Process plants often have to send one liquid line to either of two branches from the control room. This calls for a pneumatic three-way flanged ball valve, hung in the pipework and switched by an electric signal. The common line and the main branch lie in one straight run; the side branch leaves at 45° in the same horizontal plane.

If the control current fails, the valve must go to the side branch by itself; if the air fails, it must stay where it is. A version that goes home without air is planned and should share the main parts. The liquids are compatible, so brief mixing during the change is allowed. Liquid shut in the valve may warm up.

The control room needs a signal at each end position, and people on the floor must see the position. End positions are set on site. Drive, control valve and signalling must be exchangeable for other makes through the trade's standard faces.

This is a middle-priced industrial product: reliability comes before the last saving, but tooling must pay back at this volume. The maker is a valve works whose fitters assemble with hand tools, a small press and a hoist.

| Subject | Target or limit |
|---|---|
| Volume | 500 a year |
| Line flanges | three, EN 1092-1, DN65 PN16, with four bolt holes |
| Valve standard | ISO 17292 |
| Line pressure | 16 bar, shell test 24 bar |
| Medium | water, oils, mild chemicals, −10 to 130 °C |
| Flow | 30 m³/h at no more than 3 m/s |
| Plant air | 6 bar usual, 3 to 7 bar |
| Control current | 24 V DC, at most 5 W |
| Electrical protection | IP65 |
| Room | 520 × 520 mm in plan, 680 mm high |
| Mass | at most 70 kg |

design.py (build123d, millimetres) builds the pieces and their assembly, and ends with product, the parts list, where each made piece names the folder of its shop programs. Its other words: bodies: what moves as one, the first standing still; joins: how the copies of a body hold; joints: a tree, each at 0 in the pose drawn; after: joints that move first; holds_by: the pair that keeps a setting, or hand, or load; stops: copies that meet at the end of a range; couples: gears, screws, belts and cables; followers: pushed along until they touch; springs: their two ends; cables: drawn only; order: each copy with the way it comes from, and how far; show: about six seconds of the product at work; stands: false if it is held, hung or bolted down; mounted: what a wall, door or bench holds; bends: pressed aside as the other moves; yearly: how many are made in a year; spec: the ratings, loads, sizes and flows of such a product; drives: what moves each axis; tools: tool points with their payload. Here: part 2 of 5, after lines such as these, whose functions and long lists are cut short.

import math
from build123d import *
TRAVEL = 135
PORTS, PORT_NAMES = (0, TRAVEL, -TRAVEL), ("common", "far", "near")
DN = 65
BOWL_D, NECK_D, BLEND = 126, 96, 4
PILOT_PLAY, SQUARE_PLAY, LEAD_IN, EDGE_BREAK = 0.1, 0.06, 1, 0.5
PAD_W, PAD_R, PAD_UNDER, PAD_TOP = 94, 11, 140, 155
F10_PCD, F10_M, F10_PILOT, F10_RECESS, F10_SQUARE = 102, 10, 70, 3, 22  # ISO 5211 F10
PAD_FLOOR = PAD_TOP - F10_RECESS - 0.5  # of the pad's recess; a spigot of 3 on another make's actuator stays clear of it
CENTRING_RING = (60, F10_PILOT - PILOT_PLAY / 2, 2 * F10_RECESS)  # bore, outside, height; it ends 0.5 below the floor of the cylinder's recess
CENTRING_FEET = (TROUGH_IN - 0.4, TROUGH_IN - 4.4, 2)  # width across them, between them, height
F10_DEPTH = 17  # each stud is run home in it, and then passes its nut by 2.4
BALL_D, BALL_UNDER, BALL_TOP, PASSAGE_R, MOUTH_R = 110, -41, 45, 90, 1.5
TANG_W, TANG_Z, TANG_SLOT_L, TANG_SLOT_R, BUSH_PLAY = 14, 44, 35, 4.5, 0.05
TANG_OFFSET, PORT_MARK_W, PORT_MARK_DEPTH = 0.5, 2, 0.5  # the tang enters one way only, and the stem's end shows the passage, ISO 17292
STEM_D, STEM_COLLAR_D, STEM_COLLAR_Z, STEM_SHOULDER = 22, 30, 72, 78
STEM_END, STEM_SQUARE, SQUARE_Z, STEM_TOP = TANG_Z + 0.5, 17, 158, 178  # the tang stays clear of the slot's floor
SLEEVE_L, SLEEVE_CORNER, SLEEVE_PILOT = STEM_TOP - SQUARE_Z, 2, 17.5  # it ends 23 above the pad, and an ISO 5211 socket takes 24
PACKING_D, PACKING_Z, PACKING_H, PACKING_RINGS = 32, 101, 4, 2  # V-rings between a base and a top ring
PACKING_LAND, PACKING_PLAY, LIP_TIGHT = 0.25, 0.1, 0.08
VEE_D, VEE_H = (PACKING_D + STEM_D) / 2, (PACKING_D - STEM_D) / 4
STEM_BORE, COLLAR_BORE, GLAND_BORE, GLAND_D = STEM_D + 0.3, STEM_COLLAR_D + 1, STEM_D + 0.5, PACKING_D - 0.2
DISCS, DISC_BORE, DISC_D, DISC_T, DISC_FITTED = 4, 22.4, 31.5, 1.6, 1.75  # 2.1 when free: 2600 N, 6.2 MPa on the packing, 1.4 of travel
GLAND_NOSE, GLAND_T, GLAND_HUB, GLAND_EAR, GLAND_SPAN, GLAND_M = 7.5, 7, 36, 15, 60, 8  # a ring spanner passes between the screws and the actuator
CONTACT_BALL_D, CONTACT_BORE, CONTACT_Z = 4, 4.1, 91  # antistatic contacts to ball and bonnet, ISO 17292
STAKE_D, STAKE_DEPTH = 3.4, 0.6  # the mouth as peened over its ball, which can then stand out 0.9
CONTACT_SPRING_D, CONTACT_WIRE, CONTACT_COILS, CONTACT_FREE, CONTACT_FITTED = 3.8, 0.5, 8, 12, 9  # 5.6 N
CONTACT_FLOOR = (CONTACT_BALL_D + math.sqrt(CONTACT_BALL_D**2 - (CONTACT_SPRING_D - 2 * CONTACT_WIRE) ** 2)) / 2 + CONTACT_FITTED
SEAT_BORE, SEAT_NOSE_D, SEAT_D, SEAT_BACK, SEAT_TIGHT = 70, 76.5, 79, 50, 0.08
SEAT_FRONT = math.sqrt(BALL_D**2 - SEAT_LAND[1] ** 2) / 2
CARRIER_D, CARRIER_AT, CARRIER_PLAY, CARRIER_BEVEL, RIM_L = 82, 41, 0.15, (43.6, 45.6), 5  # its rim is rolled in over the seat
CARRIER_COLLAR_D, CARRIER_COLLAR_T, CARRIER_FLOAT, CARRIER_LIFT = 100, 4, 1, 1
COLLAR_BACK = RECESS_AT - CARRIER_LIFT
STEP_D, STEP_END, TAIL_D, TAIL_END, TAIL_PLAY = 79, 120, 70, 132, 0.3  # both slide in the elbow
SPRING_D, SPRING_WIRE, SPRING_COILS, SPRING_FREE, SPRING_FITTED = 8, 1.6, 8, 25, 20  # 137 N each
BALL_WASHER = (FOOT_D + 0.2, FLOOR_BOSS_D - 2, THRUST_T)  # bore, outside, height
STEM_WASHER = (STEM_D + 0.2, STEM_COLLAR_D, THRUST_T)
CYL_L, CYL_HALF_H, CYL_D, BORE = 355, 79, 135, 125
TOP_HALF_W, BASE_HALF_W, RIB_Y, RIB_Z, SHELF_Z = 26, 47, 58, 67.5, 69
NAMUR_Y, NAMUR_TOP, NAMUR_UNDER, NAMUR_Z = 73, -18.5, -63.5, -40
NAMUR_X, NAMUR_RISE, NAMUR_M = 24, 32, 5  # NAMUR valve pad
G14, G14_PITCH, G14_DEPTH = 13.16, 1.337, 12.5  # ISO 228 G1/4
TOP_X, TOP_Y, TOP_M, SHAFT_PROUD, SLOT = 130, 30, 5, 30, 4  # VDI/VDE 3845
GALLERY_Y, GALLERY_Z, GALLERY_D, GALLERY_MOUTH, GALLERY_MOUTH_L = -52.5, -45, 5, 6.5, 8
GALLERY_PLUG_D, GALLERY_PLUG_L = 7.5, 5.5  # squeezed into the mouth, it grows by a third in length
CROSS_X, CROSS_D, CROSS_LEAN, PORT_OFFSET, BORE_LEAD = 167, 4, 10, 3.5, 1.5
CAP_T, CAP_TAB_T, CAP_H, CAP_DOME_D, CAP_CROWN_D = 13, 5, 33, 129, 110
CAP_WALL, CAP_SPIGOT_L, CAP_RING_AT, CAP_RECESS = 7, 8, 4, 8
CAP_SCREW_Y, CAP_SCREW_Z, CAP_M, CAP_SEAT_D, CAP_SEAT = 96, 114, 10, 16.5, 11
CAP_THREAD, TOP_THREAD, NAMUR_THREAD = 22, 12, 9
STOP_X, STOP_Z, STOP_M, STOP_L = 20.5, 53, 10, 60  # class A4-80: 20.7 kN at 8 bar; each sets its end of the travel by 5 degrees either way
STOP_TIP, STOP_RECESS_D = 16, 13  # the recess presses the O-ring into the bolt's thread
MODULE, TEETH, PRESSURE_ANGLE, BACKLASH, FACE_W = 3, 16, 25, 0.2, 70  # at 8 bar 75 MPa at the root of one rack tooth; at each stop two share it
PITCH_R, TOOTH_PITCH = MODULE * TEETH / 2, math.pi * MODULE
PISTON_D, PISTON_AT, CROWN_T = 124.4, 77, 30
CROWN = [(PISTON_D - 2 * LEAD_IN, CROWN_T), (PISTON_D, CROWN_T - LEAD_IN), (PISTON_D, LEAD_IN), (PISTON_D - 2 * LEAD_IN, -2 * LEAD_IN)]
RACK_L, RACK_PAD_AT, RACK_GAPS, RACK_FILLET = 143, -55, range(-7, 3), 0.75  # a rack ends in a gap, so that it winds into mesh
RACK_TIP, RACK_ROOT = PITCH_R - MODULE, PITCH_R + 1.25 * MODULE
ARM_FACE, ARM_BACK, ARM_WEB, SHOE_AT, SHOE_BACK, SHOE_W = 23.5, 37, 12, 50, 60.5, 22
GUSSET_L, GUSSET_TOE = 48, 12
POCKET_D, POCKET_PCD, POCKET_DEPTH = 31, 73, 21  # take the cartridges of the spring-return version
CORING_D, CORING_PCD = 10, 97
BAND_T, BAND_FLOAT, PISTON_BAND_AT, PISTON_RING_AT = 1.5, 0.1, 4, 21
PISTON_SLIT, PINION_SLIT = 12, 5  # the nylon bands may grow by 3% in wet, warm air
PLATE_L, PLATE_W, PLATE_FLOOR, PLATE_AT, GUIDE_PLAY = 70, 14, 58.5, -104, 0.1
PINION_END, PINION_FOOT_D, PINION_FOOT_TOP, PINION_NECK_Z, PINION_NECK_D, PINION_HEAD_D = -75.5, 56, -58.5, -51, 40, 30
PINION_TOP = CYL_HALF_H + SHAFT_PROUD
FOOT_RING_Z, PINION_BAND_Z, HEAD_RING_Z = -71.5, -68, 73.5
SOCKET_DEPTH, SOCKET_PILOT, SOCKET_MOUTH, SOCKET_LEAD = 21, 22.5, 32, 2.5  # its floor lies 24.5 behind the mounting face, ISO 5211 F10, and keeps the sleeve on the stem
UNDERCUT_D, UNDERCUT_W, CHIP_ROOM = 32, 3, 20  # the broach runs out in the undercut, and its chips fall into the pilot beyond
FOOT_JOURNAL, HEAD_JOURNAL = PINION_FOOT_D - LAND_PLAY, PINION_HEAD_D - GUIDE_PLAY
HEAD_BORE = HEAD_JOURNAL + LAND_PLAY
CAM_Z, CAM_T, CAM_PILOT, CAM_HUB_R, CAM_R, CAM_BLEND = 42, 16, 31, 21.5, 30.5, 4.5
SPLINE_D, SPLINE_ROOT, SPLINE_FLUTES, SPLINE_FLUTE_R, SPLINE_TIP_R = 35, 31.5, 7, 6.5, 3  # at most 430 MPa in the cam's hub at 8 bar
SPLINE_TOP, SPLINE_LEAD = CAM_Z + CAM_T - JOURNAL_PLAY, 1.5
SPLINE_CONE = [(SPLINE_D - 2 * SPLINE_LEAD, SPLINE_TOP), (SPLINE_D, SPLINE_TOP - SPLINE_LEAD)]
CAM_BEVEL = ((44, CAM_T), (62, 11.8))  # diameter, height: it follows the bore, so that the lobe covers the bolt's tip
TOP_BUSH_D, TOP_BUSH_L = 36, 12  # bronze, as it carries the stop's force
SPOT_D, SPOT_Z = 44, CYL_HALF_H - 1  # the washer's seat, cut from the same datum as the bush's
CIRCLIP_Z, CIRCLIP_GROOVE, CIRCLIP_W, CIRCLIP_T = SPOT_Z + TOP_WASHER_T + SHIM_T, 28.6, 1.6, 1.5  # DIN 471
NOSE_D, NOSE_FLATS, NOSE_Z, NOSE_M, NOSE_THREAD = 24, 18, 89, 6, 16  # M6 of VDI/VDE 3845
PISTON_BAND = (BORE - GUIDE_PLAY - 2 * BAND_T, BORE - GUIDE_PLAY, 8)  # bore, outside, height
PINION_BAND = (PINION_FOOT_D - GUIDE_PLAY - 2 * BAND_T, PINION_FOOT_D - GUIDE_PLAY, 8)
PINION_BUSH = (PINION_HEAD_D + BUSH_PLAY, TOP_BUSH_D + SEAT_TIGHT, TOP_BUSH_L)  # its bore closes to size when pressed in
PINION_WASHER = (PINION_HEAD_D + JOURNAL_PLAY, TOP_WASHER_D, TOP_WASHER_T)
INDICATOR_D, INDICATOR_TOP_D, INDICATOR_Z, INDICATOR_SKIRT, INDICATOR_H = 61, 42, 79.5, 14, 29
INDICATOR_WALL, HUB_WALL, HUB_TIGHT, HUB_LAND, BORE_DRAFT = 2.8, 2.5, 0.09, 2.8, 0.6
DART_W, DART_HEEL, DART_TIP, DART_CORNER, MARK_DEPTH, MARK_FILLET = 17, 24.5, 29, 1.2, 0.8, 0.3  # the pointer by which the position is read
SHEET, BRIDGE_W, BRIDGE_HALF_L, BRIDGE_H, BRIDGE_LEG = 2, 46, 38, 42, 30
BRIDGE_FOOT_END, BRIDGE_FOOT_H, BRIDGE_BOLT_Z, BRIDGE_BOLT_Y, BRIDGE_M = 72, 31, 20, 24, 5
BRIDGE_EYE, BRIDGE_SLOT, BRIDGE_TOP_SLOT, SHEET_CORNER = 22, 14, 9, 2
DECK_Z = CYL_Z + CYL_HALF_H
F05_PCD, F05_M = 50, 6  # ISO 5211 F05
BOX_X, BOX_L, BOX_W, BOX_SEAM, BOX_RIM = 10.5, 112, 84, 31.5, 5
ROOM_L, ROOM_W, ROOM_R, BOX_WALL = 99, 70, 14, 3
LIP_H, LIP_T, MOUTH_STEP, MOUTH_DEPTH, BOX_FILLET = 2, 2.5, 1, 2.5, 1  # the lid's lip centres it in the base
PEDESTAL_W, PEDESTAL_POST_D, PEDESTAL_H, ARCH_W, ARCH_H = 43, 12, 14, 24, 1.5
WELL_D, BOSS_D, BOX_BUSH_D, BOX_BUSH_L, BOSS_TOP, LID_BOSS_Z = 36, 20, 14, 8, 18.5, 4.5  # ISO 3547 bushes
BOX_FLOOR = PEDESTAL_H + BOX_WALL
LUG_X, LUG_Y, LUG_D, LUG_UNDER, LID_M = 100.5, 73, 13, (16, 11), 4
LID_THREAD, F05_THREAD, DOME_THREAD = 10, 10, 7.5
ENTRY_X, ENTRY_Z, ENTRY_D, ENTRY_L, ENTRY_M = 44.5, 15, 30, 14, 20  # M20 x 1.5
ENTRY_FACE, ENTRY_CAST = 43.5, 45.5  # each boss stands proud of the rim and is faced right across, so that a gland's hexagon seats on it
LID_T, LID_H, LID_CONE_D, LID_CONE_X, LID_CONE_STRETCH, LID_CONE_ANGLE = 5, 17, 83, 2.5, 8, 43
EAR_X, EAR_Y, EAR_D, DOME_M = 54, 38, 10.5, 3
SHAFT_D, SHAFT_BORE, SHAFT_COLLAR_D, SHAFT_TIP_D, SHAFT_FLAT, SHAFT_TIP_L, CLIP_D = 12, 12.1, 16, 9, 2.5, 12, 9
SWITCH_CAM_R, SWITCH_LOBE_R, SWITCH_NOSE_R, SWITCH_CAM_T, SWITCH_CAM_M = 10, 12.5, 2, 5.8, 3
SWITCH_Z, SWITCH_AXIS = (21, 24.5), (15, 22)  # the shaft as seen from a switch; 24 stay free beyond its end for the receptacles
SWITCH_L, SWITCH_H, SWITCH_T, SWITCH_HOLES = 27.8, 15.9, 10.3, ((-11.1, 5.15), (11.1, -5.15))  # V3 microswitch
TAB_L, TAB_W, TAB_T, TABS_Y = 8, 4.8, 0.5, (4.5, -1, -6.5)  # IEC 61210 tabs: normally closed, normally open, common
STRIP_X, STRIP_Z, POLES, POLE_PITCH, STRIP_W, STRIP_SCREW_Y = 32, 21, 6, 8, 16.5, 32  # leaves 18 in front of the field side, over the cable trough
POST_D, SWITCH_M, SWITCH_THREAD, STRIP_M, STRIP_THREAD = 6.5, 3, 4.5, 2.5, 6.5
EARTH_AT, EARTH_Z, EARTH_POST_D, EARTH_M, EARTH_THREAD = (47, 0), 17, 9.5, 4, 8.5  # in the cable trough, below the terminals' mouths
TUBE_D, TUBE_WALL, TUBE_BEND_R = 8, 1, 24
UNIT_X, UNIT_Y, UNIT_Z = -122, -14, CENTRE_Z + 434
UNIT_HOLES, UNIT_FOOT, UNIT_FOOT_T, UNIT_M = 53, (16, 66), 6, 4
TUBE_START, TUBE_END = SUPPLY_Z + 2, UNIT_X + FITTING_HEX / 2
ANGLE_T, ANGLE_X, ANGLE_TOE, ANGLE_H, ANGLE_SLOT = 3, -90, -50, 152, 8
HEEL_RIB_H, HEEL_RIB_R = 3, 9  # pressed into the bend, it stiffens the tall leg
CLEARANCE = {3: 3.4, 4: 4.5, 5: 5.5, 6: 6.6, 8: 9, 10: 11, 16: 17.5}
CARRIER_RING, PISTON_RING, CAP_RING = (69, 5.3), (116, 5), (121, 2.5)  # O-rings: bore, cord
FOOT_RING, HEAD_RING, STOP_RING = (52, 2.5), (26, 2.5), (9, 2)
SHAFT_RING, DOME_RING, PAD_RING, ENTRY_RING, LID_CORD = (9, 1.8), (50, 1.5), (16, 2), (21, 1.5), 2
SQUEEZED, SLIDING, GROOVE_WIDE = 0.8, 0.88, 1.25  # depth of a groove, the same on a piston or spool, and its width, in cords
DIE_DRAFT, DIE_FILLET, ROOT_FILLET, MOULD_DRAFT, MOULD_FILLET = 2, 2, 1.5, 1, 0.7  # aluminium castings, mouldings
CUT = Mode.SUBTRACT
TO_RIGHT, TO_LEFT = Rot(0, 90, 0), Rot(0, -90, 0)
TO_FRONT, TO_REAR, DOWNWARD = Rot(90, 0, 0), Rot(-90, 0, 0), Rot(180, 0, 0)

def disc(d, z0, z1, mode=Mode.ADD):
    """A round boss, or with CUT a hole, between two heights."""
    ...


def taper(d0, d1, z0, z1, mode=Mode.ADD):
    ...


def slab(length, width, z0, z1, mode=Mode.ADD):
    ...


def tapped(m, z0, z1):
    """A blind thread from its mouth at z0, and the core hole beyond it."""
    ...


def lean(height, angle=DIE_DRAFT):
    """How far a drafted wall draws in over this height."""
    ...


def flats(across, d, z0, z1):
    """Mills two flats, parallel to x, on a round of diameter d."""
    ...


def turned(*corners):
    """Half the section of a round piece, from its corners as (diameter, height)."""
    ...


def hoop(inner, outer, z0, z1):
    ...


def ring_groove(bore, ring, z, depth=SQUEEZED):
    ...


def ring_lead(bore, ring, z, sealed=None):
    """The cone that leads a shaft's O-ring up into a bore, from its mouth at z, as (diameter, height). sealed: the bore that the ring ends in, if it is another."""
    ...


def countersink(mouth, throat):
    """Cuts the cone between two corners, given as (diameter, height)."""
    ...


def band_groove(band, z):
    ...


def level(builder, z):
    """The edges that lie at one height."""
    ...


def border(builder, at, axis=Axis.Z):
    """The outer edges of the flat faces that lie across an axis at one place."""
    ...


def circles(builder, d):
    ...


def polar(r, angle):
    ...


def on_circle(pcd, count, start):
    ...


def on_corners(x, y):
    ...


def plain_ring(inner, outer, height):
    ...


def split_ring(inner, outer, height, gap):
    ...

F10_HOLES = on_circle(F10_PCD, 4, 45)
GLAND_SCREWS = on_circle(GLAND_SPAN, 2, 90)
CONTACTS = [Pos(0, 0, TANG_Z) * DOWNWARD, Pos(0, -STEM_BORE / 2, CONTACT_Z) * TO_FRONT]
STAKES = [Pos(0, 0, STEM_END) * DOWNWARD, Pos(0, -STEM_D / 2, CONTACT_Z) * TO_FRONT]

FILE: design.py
def make_stem():
    with BuildPart() as stem:
        disc(STEM_COLLAR_D, STEM_END, STEM_SHOULDER)
        disc(STEM_D, STEM_SHOULDER, STEM_TOP)
        chamfer(stem.edges().group_by(Axis.Z)[0] + stem.edges().group_by(Axis.Z)[-1], LEAD_IN)
        with Locations((0, TANG_OFFSET)):
            flats(TANG_W - PILOT_PLAY, STEM_COLLAR_D, STEM_END, STEM_COLLAR_Z)
        with Locations(Rot(0, 0, 0), Rot(0, 0, 90)):
            flats(STEM_SQUARE - SQUARE_PLAY, STEM_D, SQUARE_Z, STEM_TOP)
        with BuildSketch(Plane.XY.offset(STEM_TOP)):
            with PolarLocations(STEM_D / 2, 2, PORTS[2], TRAVEL, endpoint=True):
                SlotCenterToCenter(STEM_D, PORT_MARK_W)
        extrude(amount=-PORT_MARK_DEPTH, mode=CUT)
        for contact, stake in zip(CONTACTS, STAKES):
            with Locations(stake):
                disc(CONTACT_BORE, (contact.position - stake.position).length - CONTACT_FLOOR, -STAKE_DEPTH, CUT)
                taper(CONTACT_BORE, STAKE_D, -STAKE_DEPTH, 0, CUT)
    return stem.part


def make_contact_spring():
    return plain_ring(CONTACT_SPRING_D - 2 * CONTACT_WIRE, CONTACT_SPRING_D, CONTACT_FITTED)


def make_drive_sleeve():
    with BuildPart() as sleeve:
        slab(F10_SQUARE - SQUARE_PLAY, F10_SQUARE - SQUARE_PLAY, 0, SLEEVE_L)
        chamfer(sleeve.edges().filter_by(Axis.Z), SLEEVE_CORNER)
        chamfer(level(sleeve, 0) + level(sleeve, SLEEVE_L), LEAD_IN)
        disc(SLEEVE_PILOT, 0, SLEEVE_L, CUT)
        slab(STEM_SQUARE, STEM_SQUARE, 0, SLEEVE_L, CUT)
    return sleeve.part


def make_centring_ring():
    """Loose between pad and actuator. Its notches let a ring spanner reach the gland screws, and its feet keep them there."""
    bore, outside, _ = CENTRING_RING
    across, between, foot_h = CENTRING_FEET
    with BuildPart() as ring:
        add(plain_ring(*CENTRING_RING))
        chamfer(circles(ring, outside), EDGE_BREAK)
        with BuildPart():  # the feet, in the slot across the pad
            disc(outside - 2 * EDGE_BREAK, -foot_h, 0)
            disc(bore, -foot_h, 0, CUT)
            slab(across, PAD_W, -foot_h, 0, Mode.INTERSECT)
        slab(between, PAD_W, -foot_h, PAD_TOP - PAD_FLOOR, CUT)
    return ring.part


def make_seat():
    """The ball's centre is its origin."""
    outer = [(SEAT_NOSE_D, SEAT_FRONT), (SEAT_NOSE_D, CARRIER_AT), (SEAT_D, CARRIER_AT + RIM_L), (SEAT_D, SEAT_BACK)]
    inner = [(SEAT_BORE - SEAT_TIGHT, z) for z in (SEAT_BACK, SEAT_FRONT)]
    with BuildPart() as seat:
        revolve(turned(*[(d + SEAT_TIGHT, z) for d, z in outer], *inner), Axis.Z)
        chamfer(level(seat, SEAT_BACK), EDGE_BREAK)
        Sphere(BALL_D / 2, mode=CUT)
    return seat.part


def carrier_tail():
    """The carrier's outside behind its collar, from the end forward."""
    step, tail = STEP_D - TAIL_PLAY, TAIL_D - TAIL_PLAY
    return [(tail - 2 * lean(LEAD_IN, 30), TAIL_END), (tail, TAIL_END - LEAD_IN), (tail, STEP_END), (step, STEP_END), (step, COLLAR_BACK)]


def seat_carrier(rolled):
    """The ball's centre is its origin. rolled: by how much the rim's diameter is closed over the seat."""
    sleeve, root, collar = CARRIER_D - CARRIER_PLAY, CARRIER_AT + RIM_L, COLLAR_BACK - CARRIER_COLLAR_T
    groove = [(DN, CARRIER_BEVEL[1]), (SEAT_BORE, CARRIER_BEVEL[0]), (SEAT_BORE, SEAT_BACK), (SEAT_D, SEAT_BACK)]
    rim = [(SEAT_D, root), (SEAT_D - rolled, CARRIER_AT), (sleeve - rolled, CARRIER_AT), (sleeve, root)]
    outside = [(sleeve, collar), (CARRIER_COLLAR_D, collar), (CARRIER_COLLAR_D, COLLAR_BACK), *carrier_tail()[::-1]]
    with BuildPart() as carrier:
        revolve(turned(*groove, *rim, *outside, (DN, TAIL_END)), Axis.Z)
    return carrier.part


def make_seat_carrier():
    return seat_carrier(SEAT_D - SEAT_NOSE_D)


def make_seat_spring():
    return plain_ring(SPRING_D - 2 * SPRING_WIRE, SPRING_D, SPRING_FITTED)


def make_ball_washer():
    return plain_ring(*BALL_WASHER)


def make_stem_washer():
    return plain_ring(*STEM_WASHER)


def packing(groove, ridge):
    """One ring of the chevron set. Each ridge spreads the lips of the ring above it, which point down against the pressure."""
    heel = [(PACKING_D - PACKING_PLAY, PACKING_H + ridge * PACKING_PLAY / 2), (STEM_D + PACKING_PLAY, PACKING_H + ridge * PACKING_PLAY / 2)]
    play, underside = (-LIP_TIGHT if groove and ridge else PACKING_PLAY), (PACKING_LAND if groove else 0)
    crest = [(VEE_D + side * 2 * PACKING_LAND, PACKING_H + VEE_H - PACKING_LAND) for side in (-1, 1)]
    with BuildPart() as ring:
        revolve(turned((STEM_D + play, underside), (PACKING_D - play, underside), *heel), Axis.Z)
        if ridge:
            revolve(turned(*heel, *crest), Axis.Z)
        if groove:
            revolve(turned((STEM_D, 0), (PACKING_D, 0), (VEE_D, VEE_H)), Axis.Z, mode=CUT)
    return ring.part


def make_packing_base():
    return packing(groove=False, ridge=True)


def make_packing_ring():
    return packing(groove=True, ridge=True)


def make_packing_top():
    return packing(groove=True, ridge=False)


def make_disc_spring():
    """As loaded; its outer edge stands on z = 0."""
    with BuildPart() as spring:
        revolve(turned((DISC_D, 0), (DISC_D, DISC_T), (DISC_BORE, DISC_FITTED), (DISC_BORE, DISC_FITTED - DISC_T)), Axis.Z)
    return spring.part


def make_gland():
    with BuildPart() as gland:
        disc(GLAND_D, 0, GLAND_NOSE)
        with BuildSketch(Plane.XY.offset(GLAND_NOSE)) as plate:
            Circle(GLAND_HUB / 2)
            SlotCenterToCenter(GLAND_SPAN, GLAND_EAR, rotation=90)
            fillet(plate.vertices().filter_by(lambda v: 1 < abs(v.Y) < GLAND_HUB / 2), 5)
        extrude(amount=GLAND_T)
        disc(GLAND_BORE, 0, GLAND_NOSE + GLAND_T, CUT)
        with Locations(*GLAND_SCREWS):
            disc(CLEARANCE[GLAND_M], GLAND_NOSE, GLAND_NOSE + GLAND_T, CUT)
    return gland.part


# ---- Actuator

CAP_SCREWS = on_corners(CAP_SCREW_Y, CAP_SCREW_Z)
TOP_HOLES = on_corners(TOP_X, TOP_Y)
STOP_AXES = [Pos(side * STOP_X, 0, STOP_Z) * TO_FRONT for side in (1, -1)]
CYLINDER_ENDS = [Rot(0, 0, turn) * Plane.YZ.offset(CYL_L / 2).location for turn in (0, 180)]
GALLERY_MOUTHS = [Pos(0, GALLERY_Y, GALLERY_Z) * way * Pos(0, 0, CYL_L / 2) for way in (TO_RIGHT, TO_LEFT)]
CROSS_HOLES = [Rot(math.degrees(math.atan2(GALLERY_Y, -GALLERY_Z)), 0, 0) * Pos(side * CROSS_X, 0, -BORE / 2) * Rot(0, side * CROSS_LEAN, 0) for side in (1, -1)]
CROSS_L = math.hypot(GALLERY_Y, GALLERY_Z) - BORE / 2
HEAD_LEAD = ring_lead(HEAD_BORE, HEAD_RING, CAM_Z + CAM_T + TOP_BUSH_L)
BUSH_LEAD = ring_lead(PINION_BUSH[0], HEAD_RING, 0, HEAD_BORE)
NAMUR_HOLES = on_corners(NAMUR_X, NAMUR_RISE)
NAMUR_PORTS = on_circle(NAMUR_X, 2, 0)
AIR_WAYS = [(Pos(-NAMUR_X / 2, -PORT_OFFSET), NAMUR_Y + GALLERY_Y), (Pos(NAMUR_X / 2, PORT_OFFSET), NAMUR_Y - BORE / 3)]  # to the gallery, to the middle chamber


def barrel_outline():
    """The round barrel with its four corner ribs."""
    with BuildSketch() as outline:
        upper = [(RIB_Y, RIB_Z), (TOP_HALF_W / 2, SHELF_Z), (-TOP_HALF_W / 2, SHELF_Z), (-RIB_Y, RIB_Z)]
        Polygon(*upper, (-RIB_Y, -RIB_Z), (RIB_Y, -RIB_Z), align=None)
        Circle(CYL_D / 2 - 0.2)
        fillet(outline.vertices().filter_by(lambda v: abs(v.X) > TOP_HALF_W), 2.5)
        fillet(outline.vertices().filter_by(lambda v: abs(v.X) < TOP_HALF_W), CYL_D)
    return outline.sketch


def cylinder_profile():
    """The extruded section without its bore; the valve pad lies toward -x."""
    waist = math.sqrt((CYL_D / 2) ** 2 - RIB_Y**2)
    top = [(RIB_Y, waist), (RIB_Y, RIB_Z), (TOP_HALF_W, SHELF_Z), (TOP_HALF_W, CYL_HALF_H)]
    base = [(BASE_HALF_W, -CYL_HALF_H), (BASE_HALF_W, -RIB_Z), (RIB_Y, -RIB_Z)]
    pad = [(-CYL_D / 2, 0), (-CYL_D / 2, NAMUR_TOP + 7), (-NAMUR_Y, NAMUR_TOP), (-NAMUR_Y, NAMUR_UNDER)]
    with BuildSketch() as profile:
        with BuildLine():
            Polyline(*top, *[(-y, z) for y, z in top[::-1]])
            RadiusArc((-RIB_Y, waist), pad[0], -CYL_D / 2)
            Polyline(*pad, *[(-y, z) for y, z in base[::-1]], *base, (RIB_Y, -waist))
            RadiusArc((RIB_Y, -waist), top[0], -CYL_D / 2)
        make_face()
        corners = [(v.X, v.Y) for v in profile.vertices() if abs(v.Y) > 1]
        for y, z in corners:
            radius = {SHELF_Z: 4, NAMUR_TOP + 7: 15}.get(round(z, 1), 1.5)
            fillet(profile.vertices().sort_by_distance((y, z, 0))[0], radius)
    return profile.sketch


def make_cylinder():
    with BuildPart() as cylinder:
        extrude(Plane.YZ * cylinder_profile(), CYL_L / 2, both=True)
        chamfer(border(cylinder, CYL_L / 2, Axis.X) + border(cylinder, -CYL_L / 2, Axis.X), EDGE_BREAK)
        with Locations(TO_RIGHT):
            disc(BORE, -CYL_L / 2, CYL_L / 2, CUT)
        with Locations(*CYLINDER_ENDS):
            taper(BORE, BORE + 2 * lean(BORE_LEAD, 30), -BORE_LEAD, 0, CUT)
            with Locations(*CAP_SCREWS):
                tapped(CAP_M, 0, -CAP_THREAD)
        with Locations(GALLERY_MOUTHS[0]):
            disc(GALLERY_D, -CYL_L, 0, CUT)
        with Locations(*GALLERY_MOUTHS):
            disc(GALLERY_MOUTH, -GALLERY_MOUTH_L, 0, CUT)
        with Locations(*CROSS_HOLES):
            disc(CROSS_D, -CROSS_L, CROSS_D, CUT)  # from each end chamber into the gallery
        disc(F10_PILOT, -CYL_HALF_H, F10_RECESS - CYL_HALF_H, CUT)
        disc(PINION_FOOT_D, -CYL_HALF_H, 0, CUT)
        chamfer(circles(cylinder, PINION_FOOT_D), LEAD_IN)
        disc(TOP_BUSH_D, 0, CAM_Z + CAM_T + TOP_BUSH_L, CUT)
        disc(HEAD_BORE, 0, CYL_HALF_H, CUT)
        countersink(*HEAD_LEAD)
        disc(SPOT_D, SPOT_Z, CYL_HALF_H, CUT)
        with Locations(*F10_HOLES):
            tapped(F10_M, -CYL_HALF_H, F10_DEPTH - CYL_HALF_H)
        with Locations(*TOP_HOLES):
            tapped(TOP_M, CYL_HALF_H, CYL_HALF_H - TOP_THREAD)
        with Locations(*STOP_AXES):
            disc(STOP_M, STOP_TIP, RIB_Y, CUT)
            disc(STOP_RECESS_D, RIB_Y - SQUEEZED * STOP_RING[1], RIB_Y, CUT)
        with Locations(Pos(0, -NAMUR_Y, NAMUR_Z) * TO_FRONT):
            with Locations(*NAMUR_HOLES):
                tapped(NAMUR_M, 0, -NAMUR_THREAD)
            with Locations(*NAMUR_PORTS):
                tapped(G14, 0, -G14_DEPTH)
            for place, depth in AIR_WAYS:
                with Locations(place):
                    disc(CROSS_D, -depth, 0, CUT)
    return cylinder.part


def cartridge_pockets(depth):
    """The cores that hang from z = 0 into a piston or cap: seven pockets, and six small ones that even out the wall."""
    with BuildPart() as cores:
        for d, places in ((POCKET_D, [Pos(), *on_circle(POCKET_PCD, 6, 30)]), (CORING_D, on_circle(CORING_PCD, 6, 0))):
            with Locations(*places):
                taper(d - 2 * lean(depth), d + 2 * lean(BLEND), -depth, BLEND)
        fillet(level(cores, -depth), DIE_FILLET)
    return cores.part


def cap_tabs():
    with BuildSketch() as tabs:
        for side, half_w in ((1, TOP_HALF_W), (-1, BASE_HALF_W)):
            with Locations((0, side * (CYL_HALF_H - 8))):
                RectangleRounded(2 * half_w, 16, 2.5)
    return tabs.sketch


def cap_outside():
    with BuildPart() as outside:
        extrude(barrel_outline(), CAP_T, taper=DIE_DRAFT)
        fillet(level(outside, CAP_T), 0.8)
        with BuildPart() as tabs:
            extrude(cap_tabs(), CAP_TAB_T, taper=DIE_DRAFT)
            fillet(level(tabs, CAP_TAB_T), 0.8)
        fillet(outside.edges(Select.NEW).filter_by(lambda e: e.center().Z > 0.1), DIE_FILLET)
        taper(CAP_DOME_D, CAP_CROWN_D, CAP_T, CAP_H)
        fillet(level(outside, CAP_H), 3)
        fillet(circles(outside, CAP_DOME_D), DIE_FILLET)
    return outside.part


def cap_hollow():
    mouth = BORE - 2 * CAP_WALL
    with BuildPart() as hollow:
        taper(mouth + 2 * lean(CAP_SPIGOT_L + BLEND), mouth - 2 * lean(CAP_RECESS), -CAP_SPIGOT_L - BLEND, CAP_RECESS)
        fillet(level(hollow, CAP_RECESS), 1.5)
        add(Pos(0, 0, CAP_RECESS) * DOWNWARD * cartridge_pockets(CAP_H - CAP_WALL - CAP_RECESS))
    return hollow.part


def make_end_cap():
    """Its joint face lies on z = 0, and +y is up."""
    with BuildPart() as cap:
        add(cap_outside())
        disc(BORE - PILOT_PLAY, -CAP_SPIGOT_L, 0)
        chamfer(level(cap, -CAP_SPIGOT_L), EDGE_BREAK)
        revolve(ring_groove(BORE, CAP_RING, -CAP_RING_AT), Axis.Z, mode=CUT)
        add(cap_hollow(), mode=CUT)
        with Locations(*CAP_SCREWS):
            disc(CLEARANCE[CAP_M], 0, CAP_T, CUT)
            disc(CAP_SEAT_D, CAP_SEAT, CAP_T, CUT)
    return cap.part


def parted_block(x0, x1):
    """What lies between two faces across x that are drafted both ways from the parting at z = 0."""
    with BuildPart() as block:
        with BuildSketch(Plane.XZ):
            Polygon((x0, 0), (x0 + lean(BORE), -BORE), (x1 - lean(BORE), -BORE), (x1, 0), (x1 - lean(BORE), BORE), (x0 + lean(BORE), BORE), align=None)
        extrude(amount=BORE, both=True)
    return block.part


def arm_section(face):
    """Rack, web and shoe. face: how far the rack's face lies from the axis, at the parting and at its edges."""
    edge, web, shoe = FACE_W / 2, ARM_WEB / 2, SHOE_W / 2
    half = [(face[1], edge), (ARM_BACK, edge), (ARM_BACK + lean(edge - web), web), (SHOE_AT - lean(shoe - web), web), (SHOE_AT, shoe), (SHOE_BACK - lean(shoe), shoe)]
    with BuildSketch(Plane.YZ) as section:
        Polygon((-face[0], 0), *[(-y, z) for y, z in half], (-SHOE_BACK, 0), *[(-y, -z) for y, z in half[::-1]], align=None)
        fillet(section.vertices().filter_by(lambda v: v.X < 1 - ARM_BACK and abs(v.Y) > 1), DIE_FILLET)
    return section.sketch


def piston_blank(crown, pad):
    """Crown, arm and the raised pad for the teeth, inside the turned outline crown. The arm reaches to -x on the -y side."""
    ridge = -lean(PISTON_D / 2)
    with BuildPart() as blank:
        add(parted_block(ridge, 2 * CROWN_T))
        with BuildPart() as arm:
            extrude(arm_section((ARM_FACE, ARM_FACE + lean(FACE_W / 2))), RACK_L, dir=(-1, 0, 0))
            with BuildPart():  # the gusset
                with BuildSketch():
                    Polygon((-GUSSET_L, -RACK_ROOT), (BLEND, -RACK_ROOT), (BLEND, GUSSET_TOE), align=None)
                extrude(amount=ARM_WEB / 2, both=True, taper=DIE_DRAFT)
                split(bisect_by=Plane.YZ, keep=Keep.BOTTOM)
            fillet(arm.edges(Select.NEW).filter_by(lambda e: e.center().X < ridge), DIE_FILLET)
        fillet(blank.edges(Select.NEW), ROOT_FILLET)
        with BuildPart():
            extrude(arm_section(pad), RACK_L, dir=(-1, 0, 0))
            with BuildSketch():
                Polygon((RACK_PAD_AT - RACK_TIP, 0), (RACK_PAD_AT + BORE, -RACK_TIP - BORE), (RACK_PAD_AT + BORE, 0), align=None)
            extrude(amount=FACE_W, both=True, taper=-DIE_DRAFT, mode=CUT)
        add(parted_block(-RACK_L, BORE), mode=Mode.INTERSECT)
        revolve(TO_RIGHT * turned((0, crown[0][1]), *crown, (crown[-1][0], -RACK_L - 1), (0, -RACK_L - 1)), Axis.X, mode=Mode.INTERSECT)
        add(Plane.YZ.offset(CROWN_T) * cartridge_pockets(POCKET_DEPTH), mode=CUT)
    return blank.part


def make_piston():
    gap = (TOOTH_PITCH + BACKLASH) / 4
    wide, narrow = gap + lean(PITCH_R - RACK_TIP, PRESSURE_ANGLE), gap - lean(RACK_ROOT - PITCH_R, PRESSURE_ANGLE)
    with BuildPart() as piston:
        add(piston_blank(CROWN, (RACK_TIP, RACK_TIP)))
        revolve(TO_RIGHT * ring_groove(BORE, PISTON_RING, PISTON_RING_AT, SLIDING), Axis.X, mode=CUT)
        revolve(TO_RIGHT * band_groove(PISTON_BAND, PISTON_BAND_AT), Axis.X, mode=CUT)
        with BuildSketch() as gaps:
            with Locations(*[(k * TOOTH_PITCH - PISTON_AT, 0) for k in RACK_GAPS]):
                Polygon((-narrow, -RACK_ROOT), (narrow, -RACK_ROOT), (wide, -RACK_TIP), (-wide, -RACK_TIP), align=None)
            fillet(gaps.vertices().group_by(Axis.Y)[0], RACK_FILLET)
        extrude(amount=FACE_W / 2, both=True, mode=CUT)
        with BuildSketch(Plane.XZ.offset(PLATE_FLOOR)):
            with Locations((PLATE_AT, 0)):
                SlotOverall(PLATE_L, PLATE_W)
        extrude(amount=SHOE_BACK - PLATE_FLOOR, mode=CUT)
    return piston.part


def make_guide_plate():
    """It carries the rack's side thrust; its back has the bore's curve."""
    with BuildPart() as plate:
        with BuildSketch():
            SlotOverall(PLATE_L - GUIDE_PLAY, PLATE_W - GUIDE_PLAY)
        extrude(amount=BORE / 2 - PLATE_FLOOR)
        with Locations(Pos(0, 0, -PLATE_FLOOR) * TO_RIGHT):
            disc(BORE - GUIDE_PLAY, -PLATE_L, PLATE_L, Mode.INTERSECT)
    return plate.part


def make_piston_band():
    return split_ring(*PISTON_BAND, PISTON_SLIT)


def make_pinion_band():
    return split_ring(*PINION_BAND, PINION_SLIT)

def pinion_outline():
    base, root, tip = PITCH_R * math.cos(math.radians(PRESSURE_ANGLE)), PITCH_R - 1.25 * MODULE, PITCH_R + MODULE

    def involute(r):
        return math.degrees(math.tan(math.acos(base / r)) - math.acos(base / r))

    half = math.degrees((TOOTH_PITCH - BACKLASH) / 4 / PITCH_R) + involute(PITCH_R)
    radii = [base + (tip - base) * (k / 5) ** 1.5 for k in range(6)]
    with BuildSketch() as outline:
        with BuildLine():
            for k in range(TEETH):
                middle, step = 90 + k * 360 / TEETH, 360 / TEETH
                for side in (-1, 1):
                    Line(polar(root, middle + side * half), polar(base, middle + side * half))
                    Spline(*[polar(r, middle + side * (half - involute(r))) for r in radii])
                ThreePointArc(*[polar(tip, middle + side * (half - involute(tip))) for side in (-1, 0, 1)])
                ThreePointArc(*[polar(root, middle + turn) for turn in (half, step / 2, step - half)])
        make_face()
    return outline.sketch


def socket_outline():
    """Two squares, so that the stem goes in parallel (ISO 5211) or diagonal (DIN 3337)."""
    with BuildSketch() as outline:
        for turn in (0, 45):
            Rectangle(F10_SQUARE, F10_SQUARE, rotation=turn)
    return outline.sketch


def cam_seat(play=0):
    """The round-toothed spline that drives the stop cam. It has no flute under the lobe, so that the cam fits one way only."""
    step = 360 / (SPLINE_FLUTES + 1)
    first = 90 - TRAVEL / 2 + step
    with BuildSketch() as seat:
        with Locations(Rot(0, 0, first)):
            Circle((SPLINE_D - play) / 2)
        with PolarLocations(SPLINE_ROOT / 2 + SPLINE_FLUTE_R, SPLINE_FLUTES, first, SPLINE_FLUTES * step):
            Circle(SPLINE_FLUTE_R + play / 2, mode=CUT)
        fillet(seat.vertices(), SPLINE_TIP_R - play / 2)
    return seat.sketch


def make_pinion():
    foot = [(0, PINION_END), (FOOT_JOURNAL, PINION_END), (FOOT_JOURNAL, PINION_FOOT_TOP), (PINION_NECK_D, PINION_NECK_Z)]
    floor = PINION_END + SOCKET_DEPTH
    with BuildPart() as pinion:
        revolve(turned(*foot, (PINION_NECK_D, CAM_Z), (0, CAM_Z)), Axis.Z)
        chamfer(level(pinion, PINION_END), EDGE_BREAK)
        extrude(pinion_outline(), FACE_W / 2, both=True)
        extrude(Pos(0, 0, CAM_Z) * cam_seat(PILOT_PLAY), SPLINE_TOP - CAM_Z)
        revolve(turned(*SPLINE_CONE, (SPLINE_D, SPLINE_TOP)), Axis.Z, mode=CUT)
        disc(HEAD_JOURNAL, CAM_Z, NOSE_Z)
        chamfer(level(pinion, NOSE_Z), LEAD_IN)
        disc(NOSE_D, NOSE_Z, PINION_TOP)
        chamfer(level(pinion, PINION_TOP), EDGE_BREAK)
        with Locations(Rot(0, 0, 90)):
            flats(NOSE_FLATS, NOSE_D, NOSE_Z, PINION_TOP)
        slab(SLOT, NOSE_D, PINION_TOP - SLOT, PINION_TOP, CUT)
        tapped(NOSE_M, PINION_TOP, PINION_TOP - NOSE_THREAD)
        revolve(ring_groove(PINION_FOOT_D, FOOT_RING, FOOT_RING_Z), Axis.Z, mode=CUT)
        revolve(ring_groove(HEAD_BORE, HEAD_RING, HEAD_RING_Z), Axis.Z, mode=CUT)
        revolve(band_groove(PINION_BAND, PINION_BAND_Z), Axis.Z, mode=CUT)
        revolve(hoop(CIRCLIP_GROOVE, PINION_HEAD_D, CIRCLIP_Z, CIRCLIP_Z + CIRCLIP_W), Axis.Z, mode=CUT)
        extrude(Pos(0, 0, PINION_END) * socket_outline(), SOCKET_DEPTH, mode=CUT)
        disc(UNDERCUT_D, floor - UNDERCUT_W, floor, CUT)
        disc(SOCKET_PILOT, PINION_END, floor + CHIP_ROOM, CUT)
        taper(SOCKET_MOUTH, SOCKET_PILOT, PINION_END, PINION_END + SOCKET_LEAD, CUT)
    return pinion.part


def stop_cam_outline():
    """Each flank of its lobe lies square on a stop bolt at one end of the travel."""
    reach = math.sqrt(CAM_R**2 - STOP_TIP**2)
    right = [Vector(x, -STOP_TIP) for x in (0, reach)]
    left = [Vector(-x, -STOP_TIP).rotate(Axis.Z, -TRAVEL) for x in (reach, 0)]
    with BuildSketch() as outline:
        with BuildLine():
            Polyline(*left, (0, 0), *right)
            RadiusArc(right[1], left[0], -CAM_R)
        make_face()
        Circle(CAM_HUB_R)
        fillet(outline.vertices().filter_by(lambda v: v.center().length < CAM_HUB_R + 1), CAM_BLEND)
        fillet(outline.vertices().filter_by(lambda v: v.center().length > CAM_R - 1), EDGE_BREAK)
    return outline.sketch


def make_stop_cam():
    with BuildPart() as cam:
        extrude(stop_cam_outline(), CAM_T, dir=(0, 0, 1))
        revolve(Rot(0, 0, 180) * turned(*CAM_BEVEL, (CAM_BEVEL[1][0], CAM_T)), Axis.Z, mode=CUT)
        extrude(cam_seat(), CAM_T, mode=CUT)
    return cam.part


def make_pinion_bush():
    """One chamfer leads it into the cylinder, the other leads the pinion's O-ring through it."""
    with BuildPart() as bush:
        add(plain_ring(*PINION_BUSH))
        chamfer(circles(bush, PINION_BUSH[1]).sort_by(Axis.Z)[-1], EDGE_BREAK)
        countersink(*BUSH_LEAD)
    return bush.part


def make_pinion_washer():
    return plain_ring(*PINION_WASHER)


def make_gallery_plug():
    with BuildPart() as plug:
        disc(GALLERY_PLUG_D, 0, GALLERY_PLUG_L)
    return plug.part


def flatted_bore(d, across):
    """The bore of a moulded hub that is pressed onto the knurled end of a shaft with two flats parallel to x."""
    with BuildSketch() as bore:
        Circle((d - HUB_TIGHT) / 2)
        Rectangle(d, across - HUB_TIGHT, mode=Mode.INTERSECT)
    return bore.sketch


def hub_pin(bore, seat, beyond=0):
    """What fills a hub from its mouth at z = 0: a drafted lead-in, the straight land that grips, and drafted room beyond."""
    with BuildPart() as pin:
        extrude(Pos(0, 0, seat - HUB_LAND) * bore, HUB_LAND - seat, taper=-BORE_DRAFT)
        extrude(Pos(0, 0, seat) * bore, -HUB_LAND)
        if beyond:
            extrude(Pos(0, 0, seat) * bore, beyond, taper=BORE_DRAFT)
    return pin.part


def indicator_bore():
    return Pos(0, 0, NOSE_Z - INDICATOR_Z) * Rot(0, 0, 90) * hub_pin(flatted_bore(NOSE_D, NOSE_FLATS), INDICATOR_Z + INDICATOR_H - NOSE_Z)


def make_indicator():
    wall, hub_z = INDICATOR_WALL, NOSE_Z - INDICATOR_Z
    outside = [(INDICATOR_D, 0), (INDICATOR_D - 1, INDICATOR_SKIRT), (INDICATOR_TOP_D, INDICATOR_H), (0, INDICATOR_H)]
    inside = [(0, INDICATOR_H - wall), (INDICATOR_TOP_D - wall, INDICATOR_H - wall), (INDICATOR_D - 1 - 2 * wall, INDICATOR_SKIRT - 1), (INDICATOR_D - 2 * wall, 0)]
    bore = Rot(0, 0, 90) * flatted_bore(NOSE_D, NOSE_FLATS)
    with BuildPart() as indicator:
        revolve(turned(*outside, *inside), Axis.Z)
        with BuildSketch(Plane.XY.offset(hub_z)):
            offset(bore, HUB_WALL)
        extrude(amount=INDICATOR_H - hub_z - wall / 2, taper=-MOULD_DRAFT)
        fillet(level(indicator, INDICATOR_H - wall), MOULD_FILLET)
        add(indicator_bore(), mode=CUT)
        with BuildPart(mode=CUT) as mark:
            with BuildSketch(Plane.XY.offset(INDICATOR_SKIRT)) as dart:
                Polygon((-DART_W / 2, -DART_HEEL), (0, -DART_TIP), (DART_W / 2, -DART_HEEL), align=None)
                fillet(dart.vertices(), DART_CORNER)
            extrude(amount=INDICATOR_H, taper=-MOULD_DRAFT)
            revolve(Pos(0, 0, -MARK_DEPTH) * turned((0, 0), *outside), Axis.Z, mode=CUT)
            fillet(mark.edges(Select.NEW), MARK_FILLET)
    return indicator.part


# ---- Brackets

F05_HOLES, SPARE_HOLES = on_circle(F05_PCD, 4, 45), on_circle(F05_PCD, 2, 0)
BOX_SLOTS = [Pos(math.copysign(BRIDGE_TOP_SLOT / 2, hole.position.X), 0) * hole for hole in F05_HOLES]  # the bridge takes other boxes too


def angle_section(toe, height, t):
    """A bent angle with its heel at the origin, one leg along +x and one upright."""
    with BuildSketch(Plane.XZ) as section:
        Polygon((0, 0), (toe, 0), (toe, t), (t, t), (t, height), (0, height), align=None)
        fillet(section.vertices().sort_by_distance((t, t, 0))[0], t)
        fillet(section.vertices().sort_by_distance((0, 0, 0))[0], 2 * t)
    return section.sketch


def leg_corners(angle):
    return angle.edges().filter_by(Axis.X).group_by(Axis.Z)[-1] + angle.edges().filter_by(Axis.Z).group_by(Axis.X)[-1]


def make_bridge_foot():
    with BuildPart() as foot:
        extrude(angle_section(BRIDGE_FOOT_END - BRIDGE_HALF_L, BRIDGE_FOOT_H, SHEET), BRIDGE_W / 2, both=True)
        fillet(leg_corners(foot), SHEET_CORNER)
        with BuildSketch():
            with Locations((TOP_X / 2 - BRIDGE_HALF_L - BRIDGE_SLOT / 2, 0)):
                with GridLocations(1, TOP_Y, 1, 2):
                    SlotCenterToCenter(BRIDGE_SLOT, CLEARANCE[TOP_M])
        extrude(amount=SHEET, mode=CUT)
        with Locations(Pos(0, 0, BRIDGE_BOLT_Z) * TO_RIGHT):
            with GridLocations(1, BRIDGE_BOLT_Y, 1, 2):
                disc(CLEARANCE[BRIDGE_M], 0, SHEET, CUT)
    return foot.part


def make_bridge():
    """Its top face lies on z = 0."""
    with BuildPart() as bridge:
        extrude(Pos(-BRIDGE_HALF_L, 0, 0) * DOWNWARD * angle_section(BRIDGE_HALF_L, BRIDGE_LEG, SHEET), BRIDGE_W / 2, both=True)
        mirror(about=Plane.YZ)
        fillet(bridge.edges().filter_by(Axis.X).group_by(Axis.Z)[0], SHEET_CORNER)
        disc(BRIDGE_EYE, -SHEET, 0, CUT)
        with BuildSketch():
            with Locations(*BOX_SLOTS):
                SlotCenterToCenter(BRIDGE_TOP_SLOT, CLEARANCE[F05_M])
            with Locations(*SPARE_HOLES):
                Circle(CLEARANCE[F05_M] / 2)
        extrude(amount=-SHEET, mode=CUT)
        with Locations(Pos(0, 0, BRIDGE_BOLT_Z - BRIDGE_H) * TO_RIGHT):
            with GridLocations(1, BRIDGE_BOLT_Y, 1, 2):
                disc(CLEARANCE[BRIDGE_M], -BRIDGE_HALF_L, BRIDGE_HALF_L, CUT)
    return bridge.part


def ribbed_corner(inset):
    """What lies inside the air bracket's outer face, or with its thickness as inset inside its inner face."""
    radius, crest = 2 * ANGLE_T - inset, 2 * ANGLE_T * math.sqrt(2) - ANGLE_T + HEEL_RIB_H
    with BuildPart() as corner:
        with Locations((inset, 0, inset)):
            Box(ANGLE_H + BRIDGE_W, 2 * BRIDGE_W, ANGLE_H + BRIDGE_W, align=(Align.MIN, Align.CENTER, Align.MIN))
        fillet(corner.edges().filter_by(Axis.Y).sort_by_distance((0, 0, 0))[0], radius)
        with Locations(Rot(0, -45, 0) * Pos(crest - HEEL_RIB_R, 0) * Rot(0, 0, 180)):
            disc(2 * (HEEL_RIB_R - ANGLE_T + inset), -BRIDGE_W, BRIDGE_W, CUT)
        fillet(corner.edges(Select.NEW), radius)
    return corner.part


def make_air_bracket():
    with BuildPart() as bracket:
        Box(ANGLE_TOE - ANGLE_X, BRIDGE_W, ANGLE_H, align=(Align.MIN, Align.CENTER, Align.MIN))
        add(ribbed_corner(0), mode=Mode.INTERSECT)
        add(ribbed_corner(ANGLE_T), mode=CUT)
        fillet(leg_corners(bracket), SHEET_CORNER)
        with BuildSketch():
            with Locations((-TOP_X / 2 - ANGLE_X + ANGLE_SLOT / 2, 0)):
                with GridLocations(1, TOP_Y, 1, 2):
                    SlotCenterToCenter(ANGLE_SLOT, CLEARANCE[TOP_M])
        extrude(amount=ANGLE_T, mode=CUT)
        with Locations(Pos(0, UNIT_Y, UNIT_Z - DECK_Z - SHEET) * TO_RIGHT):
            with GridLocations(UNIT_HOLES, 1, 2, 1):
                disc(CLEARANCE[UNIT_M], 0, ANGLE_T, CUT)
    return bracket.part


def make_air_tube():
    """Its lower end is the origin."""
    rise = UNIT_Z - TUBE_START
    with BuildPart() as tube:
        with BuildLine(Plane.XZ) as way:
            FilletPolyline((0, 0), (0, rise), (TUBE_END, rise), radius=TUBE_BEND_R)
        with BuildSketch():
            Circle(TUBE_D / 2)
            Circle(TUBE_D / 2 - TUBE_WALL, mode=CUT)
        sweep(path=way.wire())
    return tube.part


# ---- Switch box

LID_SCREWS = [Pos(BOX_X, 0) * corner for corner in on_corners(LUG_X, LUG_Y)]
DOME_SCREWS = on_corners(EAR_X, EAR_Y)
LID_LEAD = ring_lead(SHAFT_BORE, SHAFT_RING, LID_BOSS_Z + BOX_BUSH_L)
SWITCH_LEVELS = [Pos(0, 0, z + SWITCH_T / 2) * way for z, way in zip(SWITCH_Z, (DOWNWARD, Rot()))]  # each lobe comes from its lever's hinge
SWITCHES = [place * Pos(-SWITCH_AXIS[0], -SWITCH_AXIS[1], -SWITCH_T / 2) for place in SWITCH_LEVELS]
SWITCH_SCREWS = [Pos((switch * Pos(*hole, SWITCH_T / 2)).position) * Pos(0, 0, -SWITCH_T / 2) for switch in SWITCHES for hole in SWITCH_HOLES]
TABS = [Pos(SWITCH_L / 2, y, SWITCH_T / 2) * TO_RIGHT for y in TABS_Y]
EARTH_SCREW, CAM_SCREW = Pos(*EARTH_AT, EARTH_Z), Pos(0, 0, SWITCH_CAM_T / 2) * TO_FRONT
STRIP_SCREWS = [Pos(STRIP_X, side * STRIP_SCREW_Y / 2, STRIP_Z) for side in (-1, 1)]
ENTRIES = [Pos(ENTRY_X, 0, ENTRY_Z) * way * Pos(0, 0, ENTRY_FACE) for way in (TO_FRONT, TO_REAR)]


def room_outline(grow=0):
    with BuildSketch() as outline:
        with Locations((BOX_X, 0)):
            RectangleRounded(ROOM_L + 2 * grow, ROOM_W + 2 * grow, ROOM_R + grow)
    return outline.sketch


def rim_outline():
    with BuildSketch() as outline:
        with Locations((BOX_X, 0)):
            RectangleRounded(BOX_L, BOX_W, LUG_D / 2 + 1)
        with Locations(*LID_SCREWS):
            Circle(LUG_D / 2)
        fillet(outline.vertices().filter_by(lambda v: abs(abs(v.Y) - LUG_Y / 2) > 0.1), DIE_FILLET)
    return outline.sketch


def lug_outline():
    """A screw lug, before the rim's outline trims it, and the web that ties it to the wall toward -x."""
    with BuildSketch() as outline:
        with Locations((-LUG_D / 2, 0)):
            SlotCenterToCenter(LUG_D, LUG_D + BOX_FILLET)
    return outline.sketch


def trough_outline(d):
    """The cable trough that runs from entry to entry, seen from the front."""
    side, rise = Vector(polar(d / 2, -DIE_DRAFT)), BOX_SEAM - ENTRY_Z
    mouth = side.X + lean(rise - side.Y)
    with BuildSketch(Plane.XZ.shift_origin((ENTRY_X, 0, ENTRY_Z))) as outline:
        with BuildLine():
            Polyline(side, (mouth, rise), (-mouth, rise), (-side.X, side.Y))
            ThreePointArc((-side.X, side.Y), (0, -d / 2), side)
        make_face()
    return outline.sketch


def entry_bosses():
    """The trough with both its ends as cast."""
    with BuildPart() as bosses:
        extrude(trough_outline(ENTRY_D), BOX_W, both=True)
        with BuildSketch(Plane.XY.offset(BOX_SEAM)):
            Rectangle(2 * BOX_L, 2 * ENTRY_CAST)
        extrude(amount=-BOX_SEAM - 1, taper=DIE_DRAFT, mode=Mode.INTERSECT)
    return bosses.part


def base_outside():
    with BuildPart() as outside:
        extrude(Pos(0, 0, BOX_SEAM) * room_outline(BOX_WALL), PEDESTAL_H - BOX_SEAM, taper=DIE_DRAFT)
        fillet(level(outside, PEDESTAL_H), BOX_FILLET)
        with BuildPart() as pedestal:
            with BuildSketch():
                RectangleRounded(PEDESTAL_W, PEDESTAL_W, BLEND)
            extrude(amount=BOX_FLOOR, taper=-DIE_DRAFT)
            with PolarLocations(-F05_PCD / 2, 4, 45):
                taper(PEDESTAL_POST_D - 1, PEDESTAL_POST_D + 1.5, 0, BOX_FLOOR)
            fillet(pedestal.edges(Select.NEW).filter_by(lambda e: 1 < e.center().Z < PEDESTAL_H), DIE_FILLET)
        fillet(outside.edges(Select.NEW), BOX_FILLET)
        with BuildPart() as rim:
            extrude(trough_outline(ENTRY_D), BOX_W, both=True)
            slab(2 * BOX_L, 2 * BOX_W, BOX_SEAM - BOX_RIM, BOX_SEAM)
            fillet(rim.edges(Select.NEW).filter_by(Axis.Y), DIE_FILLET)
            with BuildPart() as lugs:
                for k, (lug, turn) in enumerate(zip(LID_SCREWS, (-135, 135, -45, 45))):
                    extrude(lug * Pos(0, 0, BOX_SEAM) * Rot(0, 0, turn) * lug_outline(), LUG_UNDER[k // 2] - BOX_SEAM, taper=DIE_DRAFT)
                fillet([edge for z in LUG_UNDER for edge in level(lugs, z)], BOX_FILLET)
            fillet(rim.edges(Select.NEW).filter_by(lambda e: e.center().Z < BOX_SEAM - 1), ROOT_FILLET)
            extrude(Pos(0, 0, BOX_SEAM) * rim_outline(), -BOX_SEAM - 1, taper=DIE_DRAFT, mode=Mode.INTERSECT)
            add(entry_bosses())
        fillet(outside.edges(Select.NEW), BOX_FILLET)
        with BuildSketch(*[Plane.XZ.rotated((0, 0, turn)).offset(ARCH_W / 2 + EDGE_BREAK) for turn in range(0, 360, 90)]) as arch:  # it stands on its four posts
            Trapezoid(ARCH_W, ARCH_H, 45, align=(Align.CENTER, Align.MIN))
            fillet(arch.vertices().group_by(Axis.Y)[-1], DIE_FILLET)
        extrude(amount=PEDESTAL_POST_D, mode=CUT)
    return outside.part


def base_well():
    """Cores out the pedestal from below."""
    draw = 2 * lean(PEDESTAL_H + BLEND)
    with BuildPart() as well:
        revolve(turned((BOSS_D, -BLEND), (WELL_D, -BLEND), (WELL_D - draw, PEDESTAL_H), (BOSS_D + draw, PEDESTAL_H)), Axis.Z)
        fillet(level(well, PEDESTAL_H), DIE_FILLET)
    return well.part


def base_hollow():
    """The room, with the posts and the shaft's boss that stand in it."""
    trough_d = ENTRY_D - 2 * BOX_WALL
    with BuildPart() as hollow:
        with BuildPart() as ground:
            extrude(trough_outline(trough_d), BOX_W, both=True)
            slab(2 * BOX_L, 2 * BOX_W, BOX_FLOOR, BOX_SEAM)
            fillet(ground.edges(Select.NEW).filter_by(Axis.Y), BOX_FILLET)
        extrude(Pos(0, 0, BOX_SEAM) * room_outline(-MOUTH_STEP), -BOX_SEAM, taper=DIE_DRAFT, mode=Mode.INTERSECT)
        fillet(hollow.edges(Select.NEW).filter_by(lambda e: e.center().Z < BOX_FLOOR + 0.1), BOX_FILLET)
        with BuildPart(mode=CUT):
            for d, tops in ((POST_D, SWITCH_SCREWS + STRIP_SCREWS), (EARTH_POST_D, [EARTH_SCREW]), (BOSS_D, [Pos(0, 0, BOSS_TOP)])):
                with Locations(*tops):
                    taper(d + 2 * lean(STRIP_Z), d, -STRIP_Z, 0)
        fillet(hollow.edges(Select.NEW), BOX_FILLET)
    return hollow.part


def make_box_base():
    groove = GROOVE_WIDE * LID_CORD / 2
    with BuildPart() as base:
        add(base_outside())
        with Locations(*ENTRIES):
            slab(2 * ENTRY_D, 2 * BOX_SEAM, 0, ENTRY_CAST - ENTRY_FACE, CUT)
        entry_edges = border(base, ENTRY_FACE, Axis.Y) + border(base, -ENTRY_FACE, Axis.Y)
        chamfer(border(base, BOX_SEAM) + entry_edges.filter_by_position(Axis.Z, -1, BOX_SEAM - 1), EDGE_BREAK)
        add([base_hollow(), base_well()], mode=CUT)
        extrude(Pos(0, 0, BOX_SEAM) * room_outline(), -MOUTH_DEPTH, mode=CUT)
        extrude(Pos(0, 0, BOX_SEAM) * (room_outline(BOX_WALL + groove) - room_outline(BOX_WALL - groove)), -SQUEEZED * LID_CORD, mode=CUT)
        with Locations(*ENTRIES):
            disc(ENTRY_M, -ENTRY_L, 0, CUT)
        for m, depth, mouths in ((SWITCH_M, SWITCH_THREAD, SWITCH_SCREWS), (STRIP_M, STRIP_THREAD, STRIP_SCREWS), (EARTH_M, EARTH_THREAD, [EARTH_SCREW])):
            with Locations(*mouths):
                tapped(m, 0, -depth)
        with Locations(*LID_SCREWS):
            tapped(LID_M, BOX_SEAM, BOX_SEAM - LID_THREAD)
        with Locations(*F05_HOLES):
            tapped(F05_M, 0, F05_THREAD)
        disc(SHAFT_BORE, 0, BOSS_TOP, CUT)
        taper(SHAFT_BORE + 2 * EDGE_BREAK, SHAFT_BORE, 0, EDGE_BREAK, CUT)
        disc(BOX_BUSH_D, BOSS_TOP - BOX_BUSH_L, BOSS_TOP, CUT)
    return base.part


def cone_outline(d):
    with BuildSketch() as outline:
        with Locations((LID_CONE_X, 0)):
            SlotCenterToCenter(LID_CONE_STRETCH, d)
    return outline.sketch
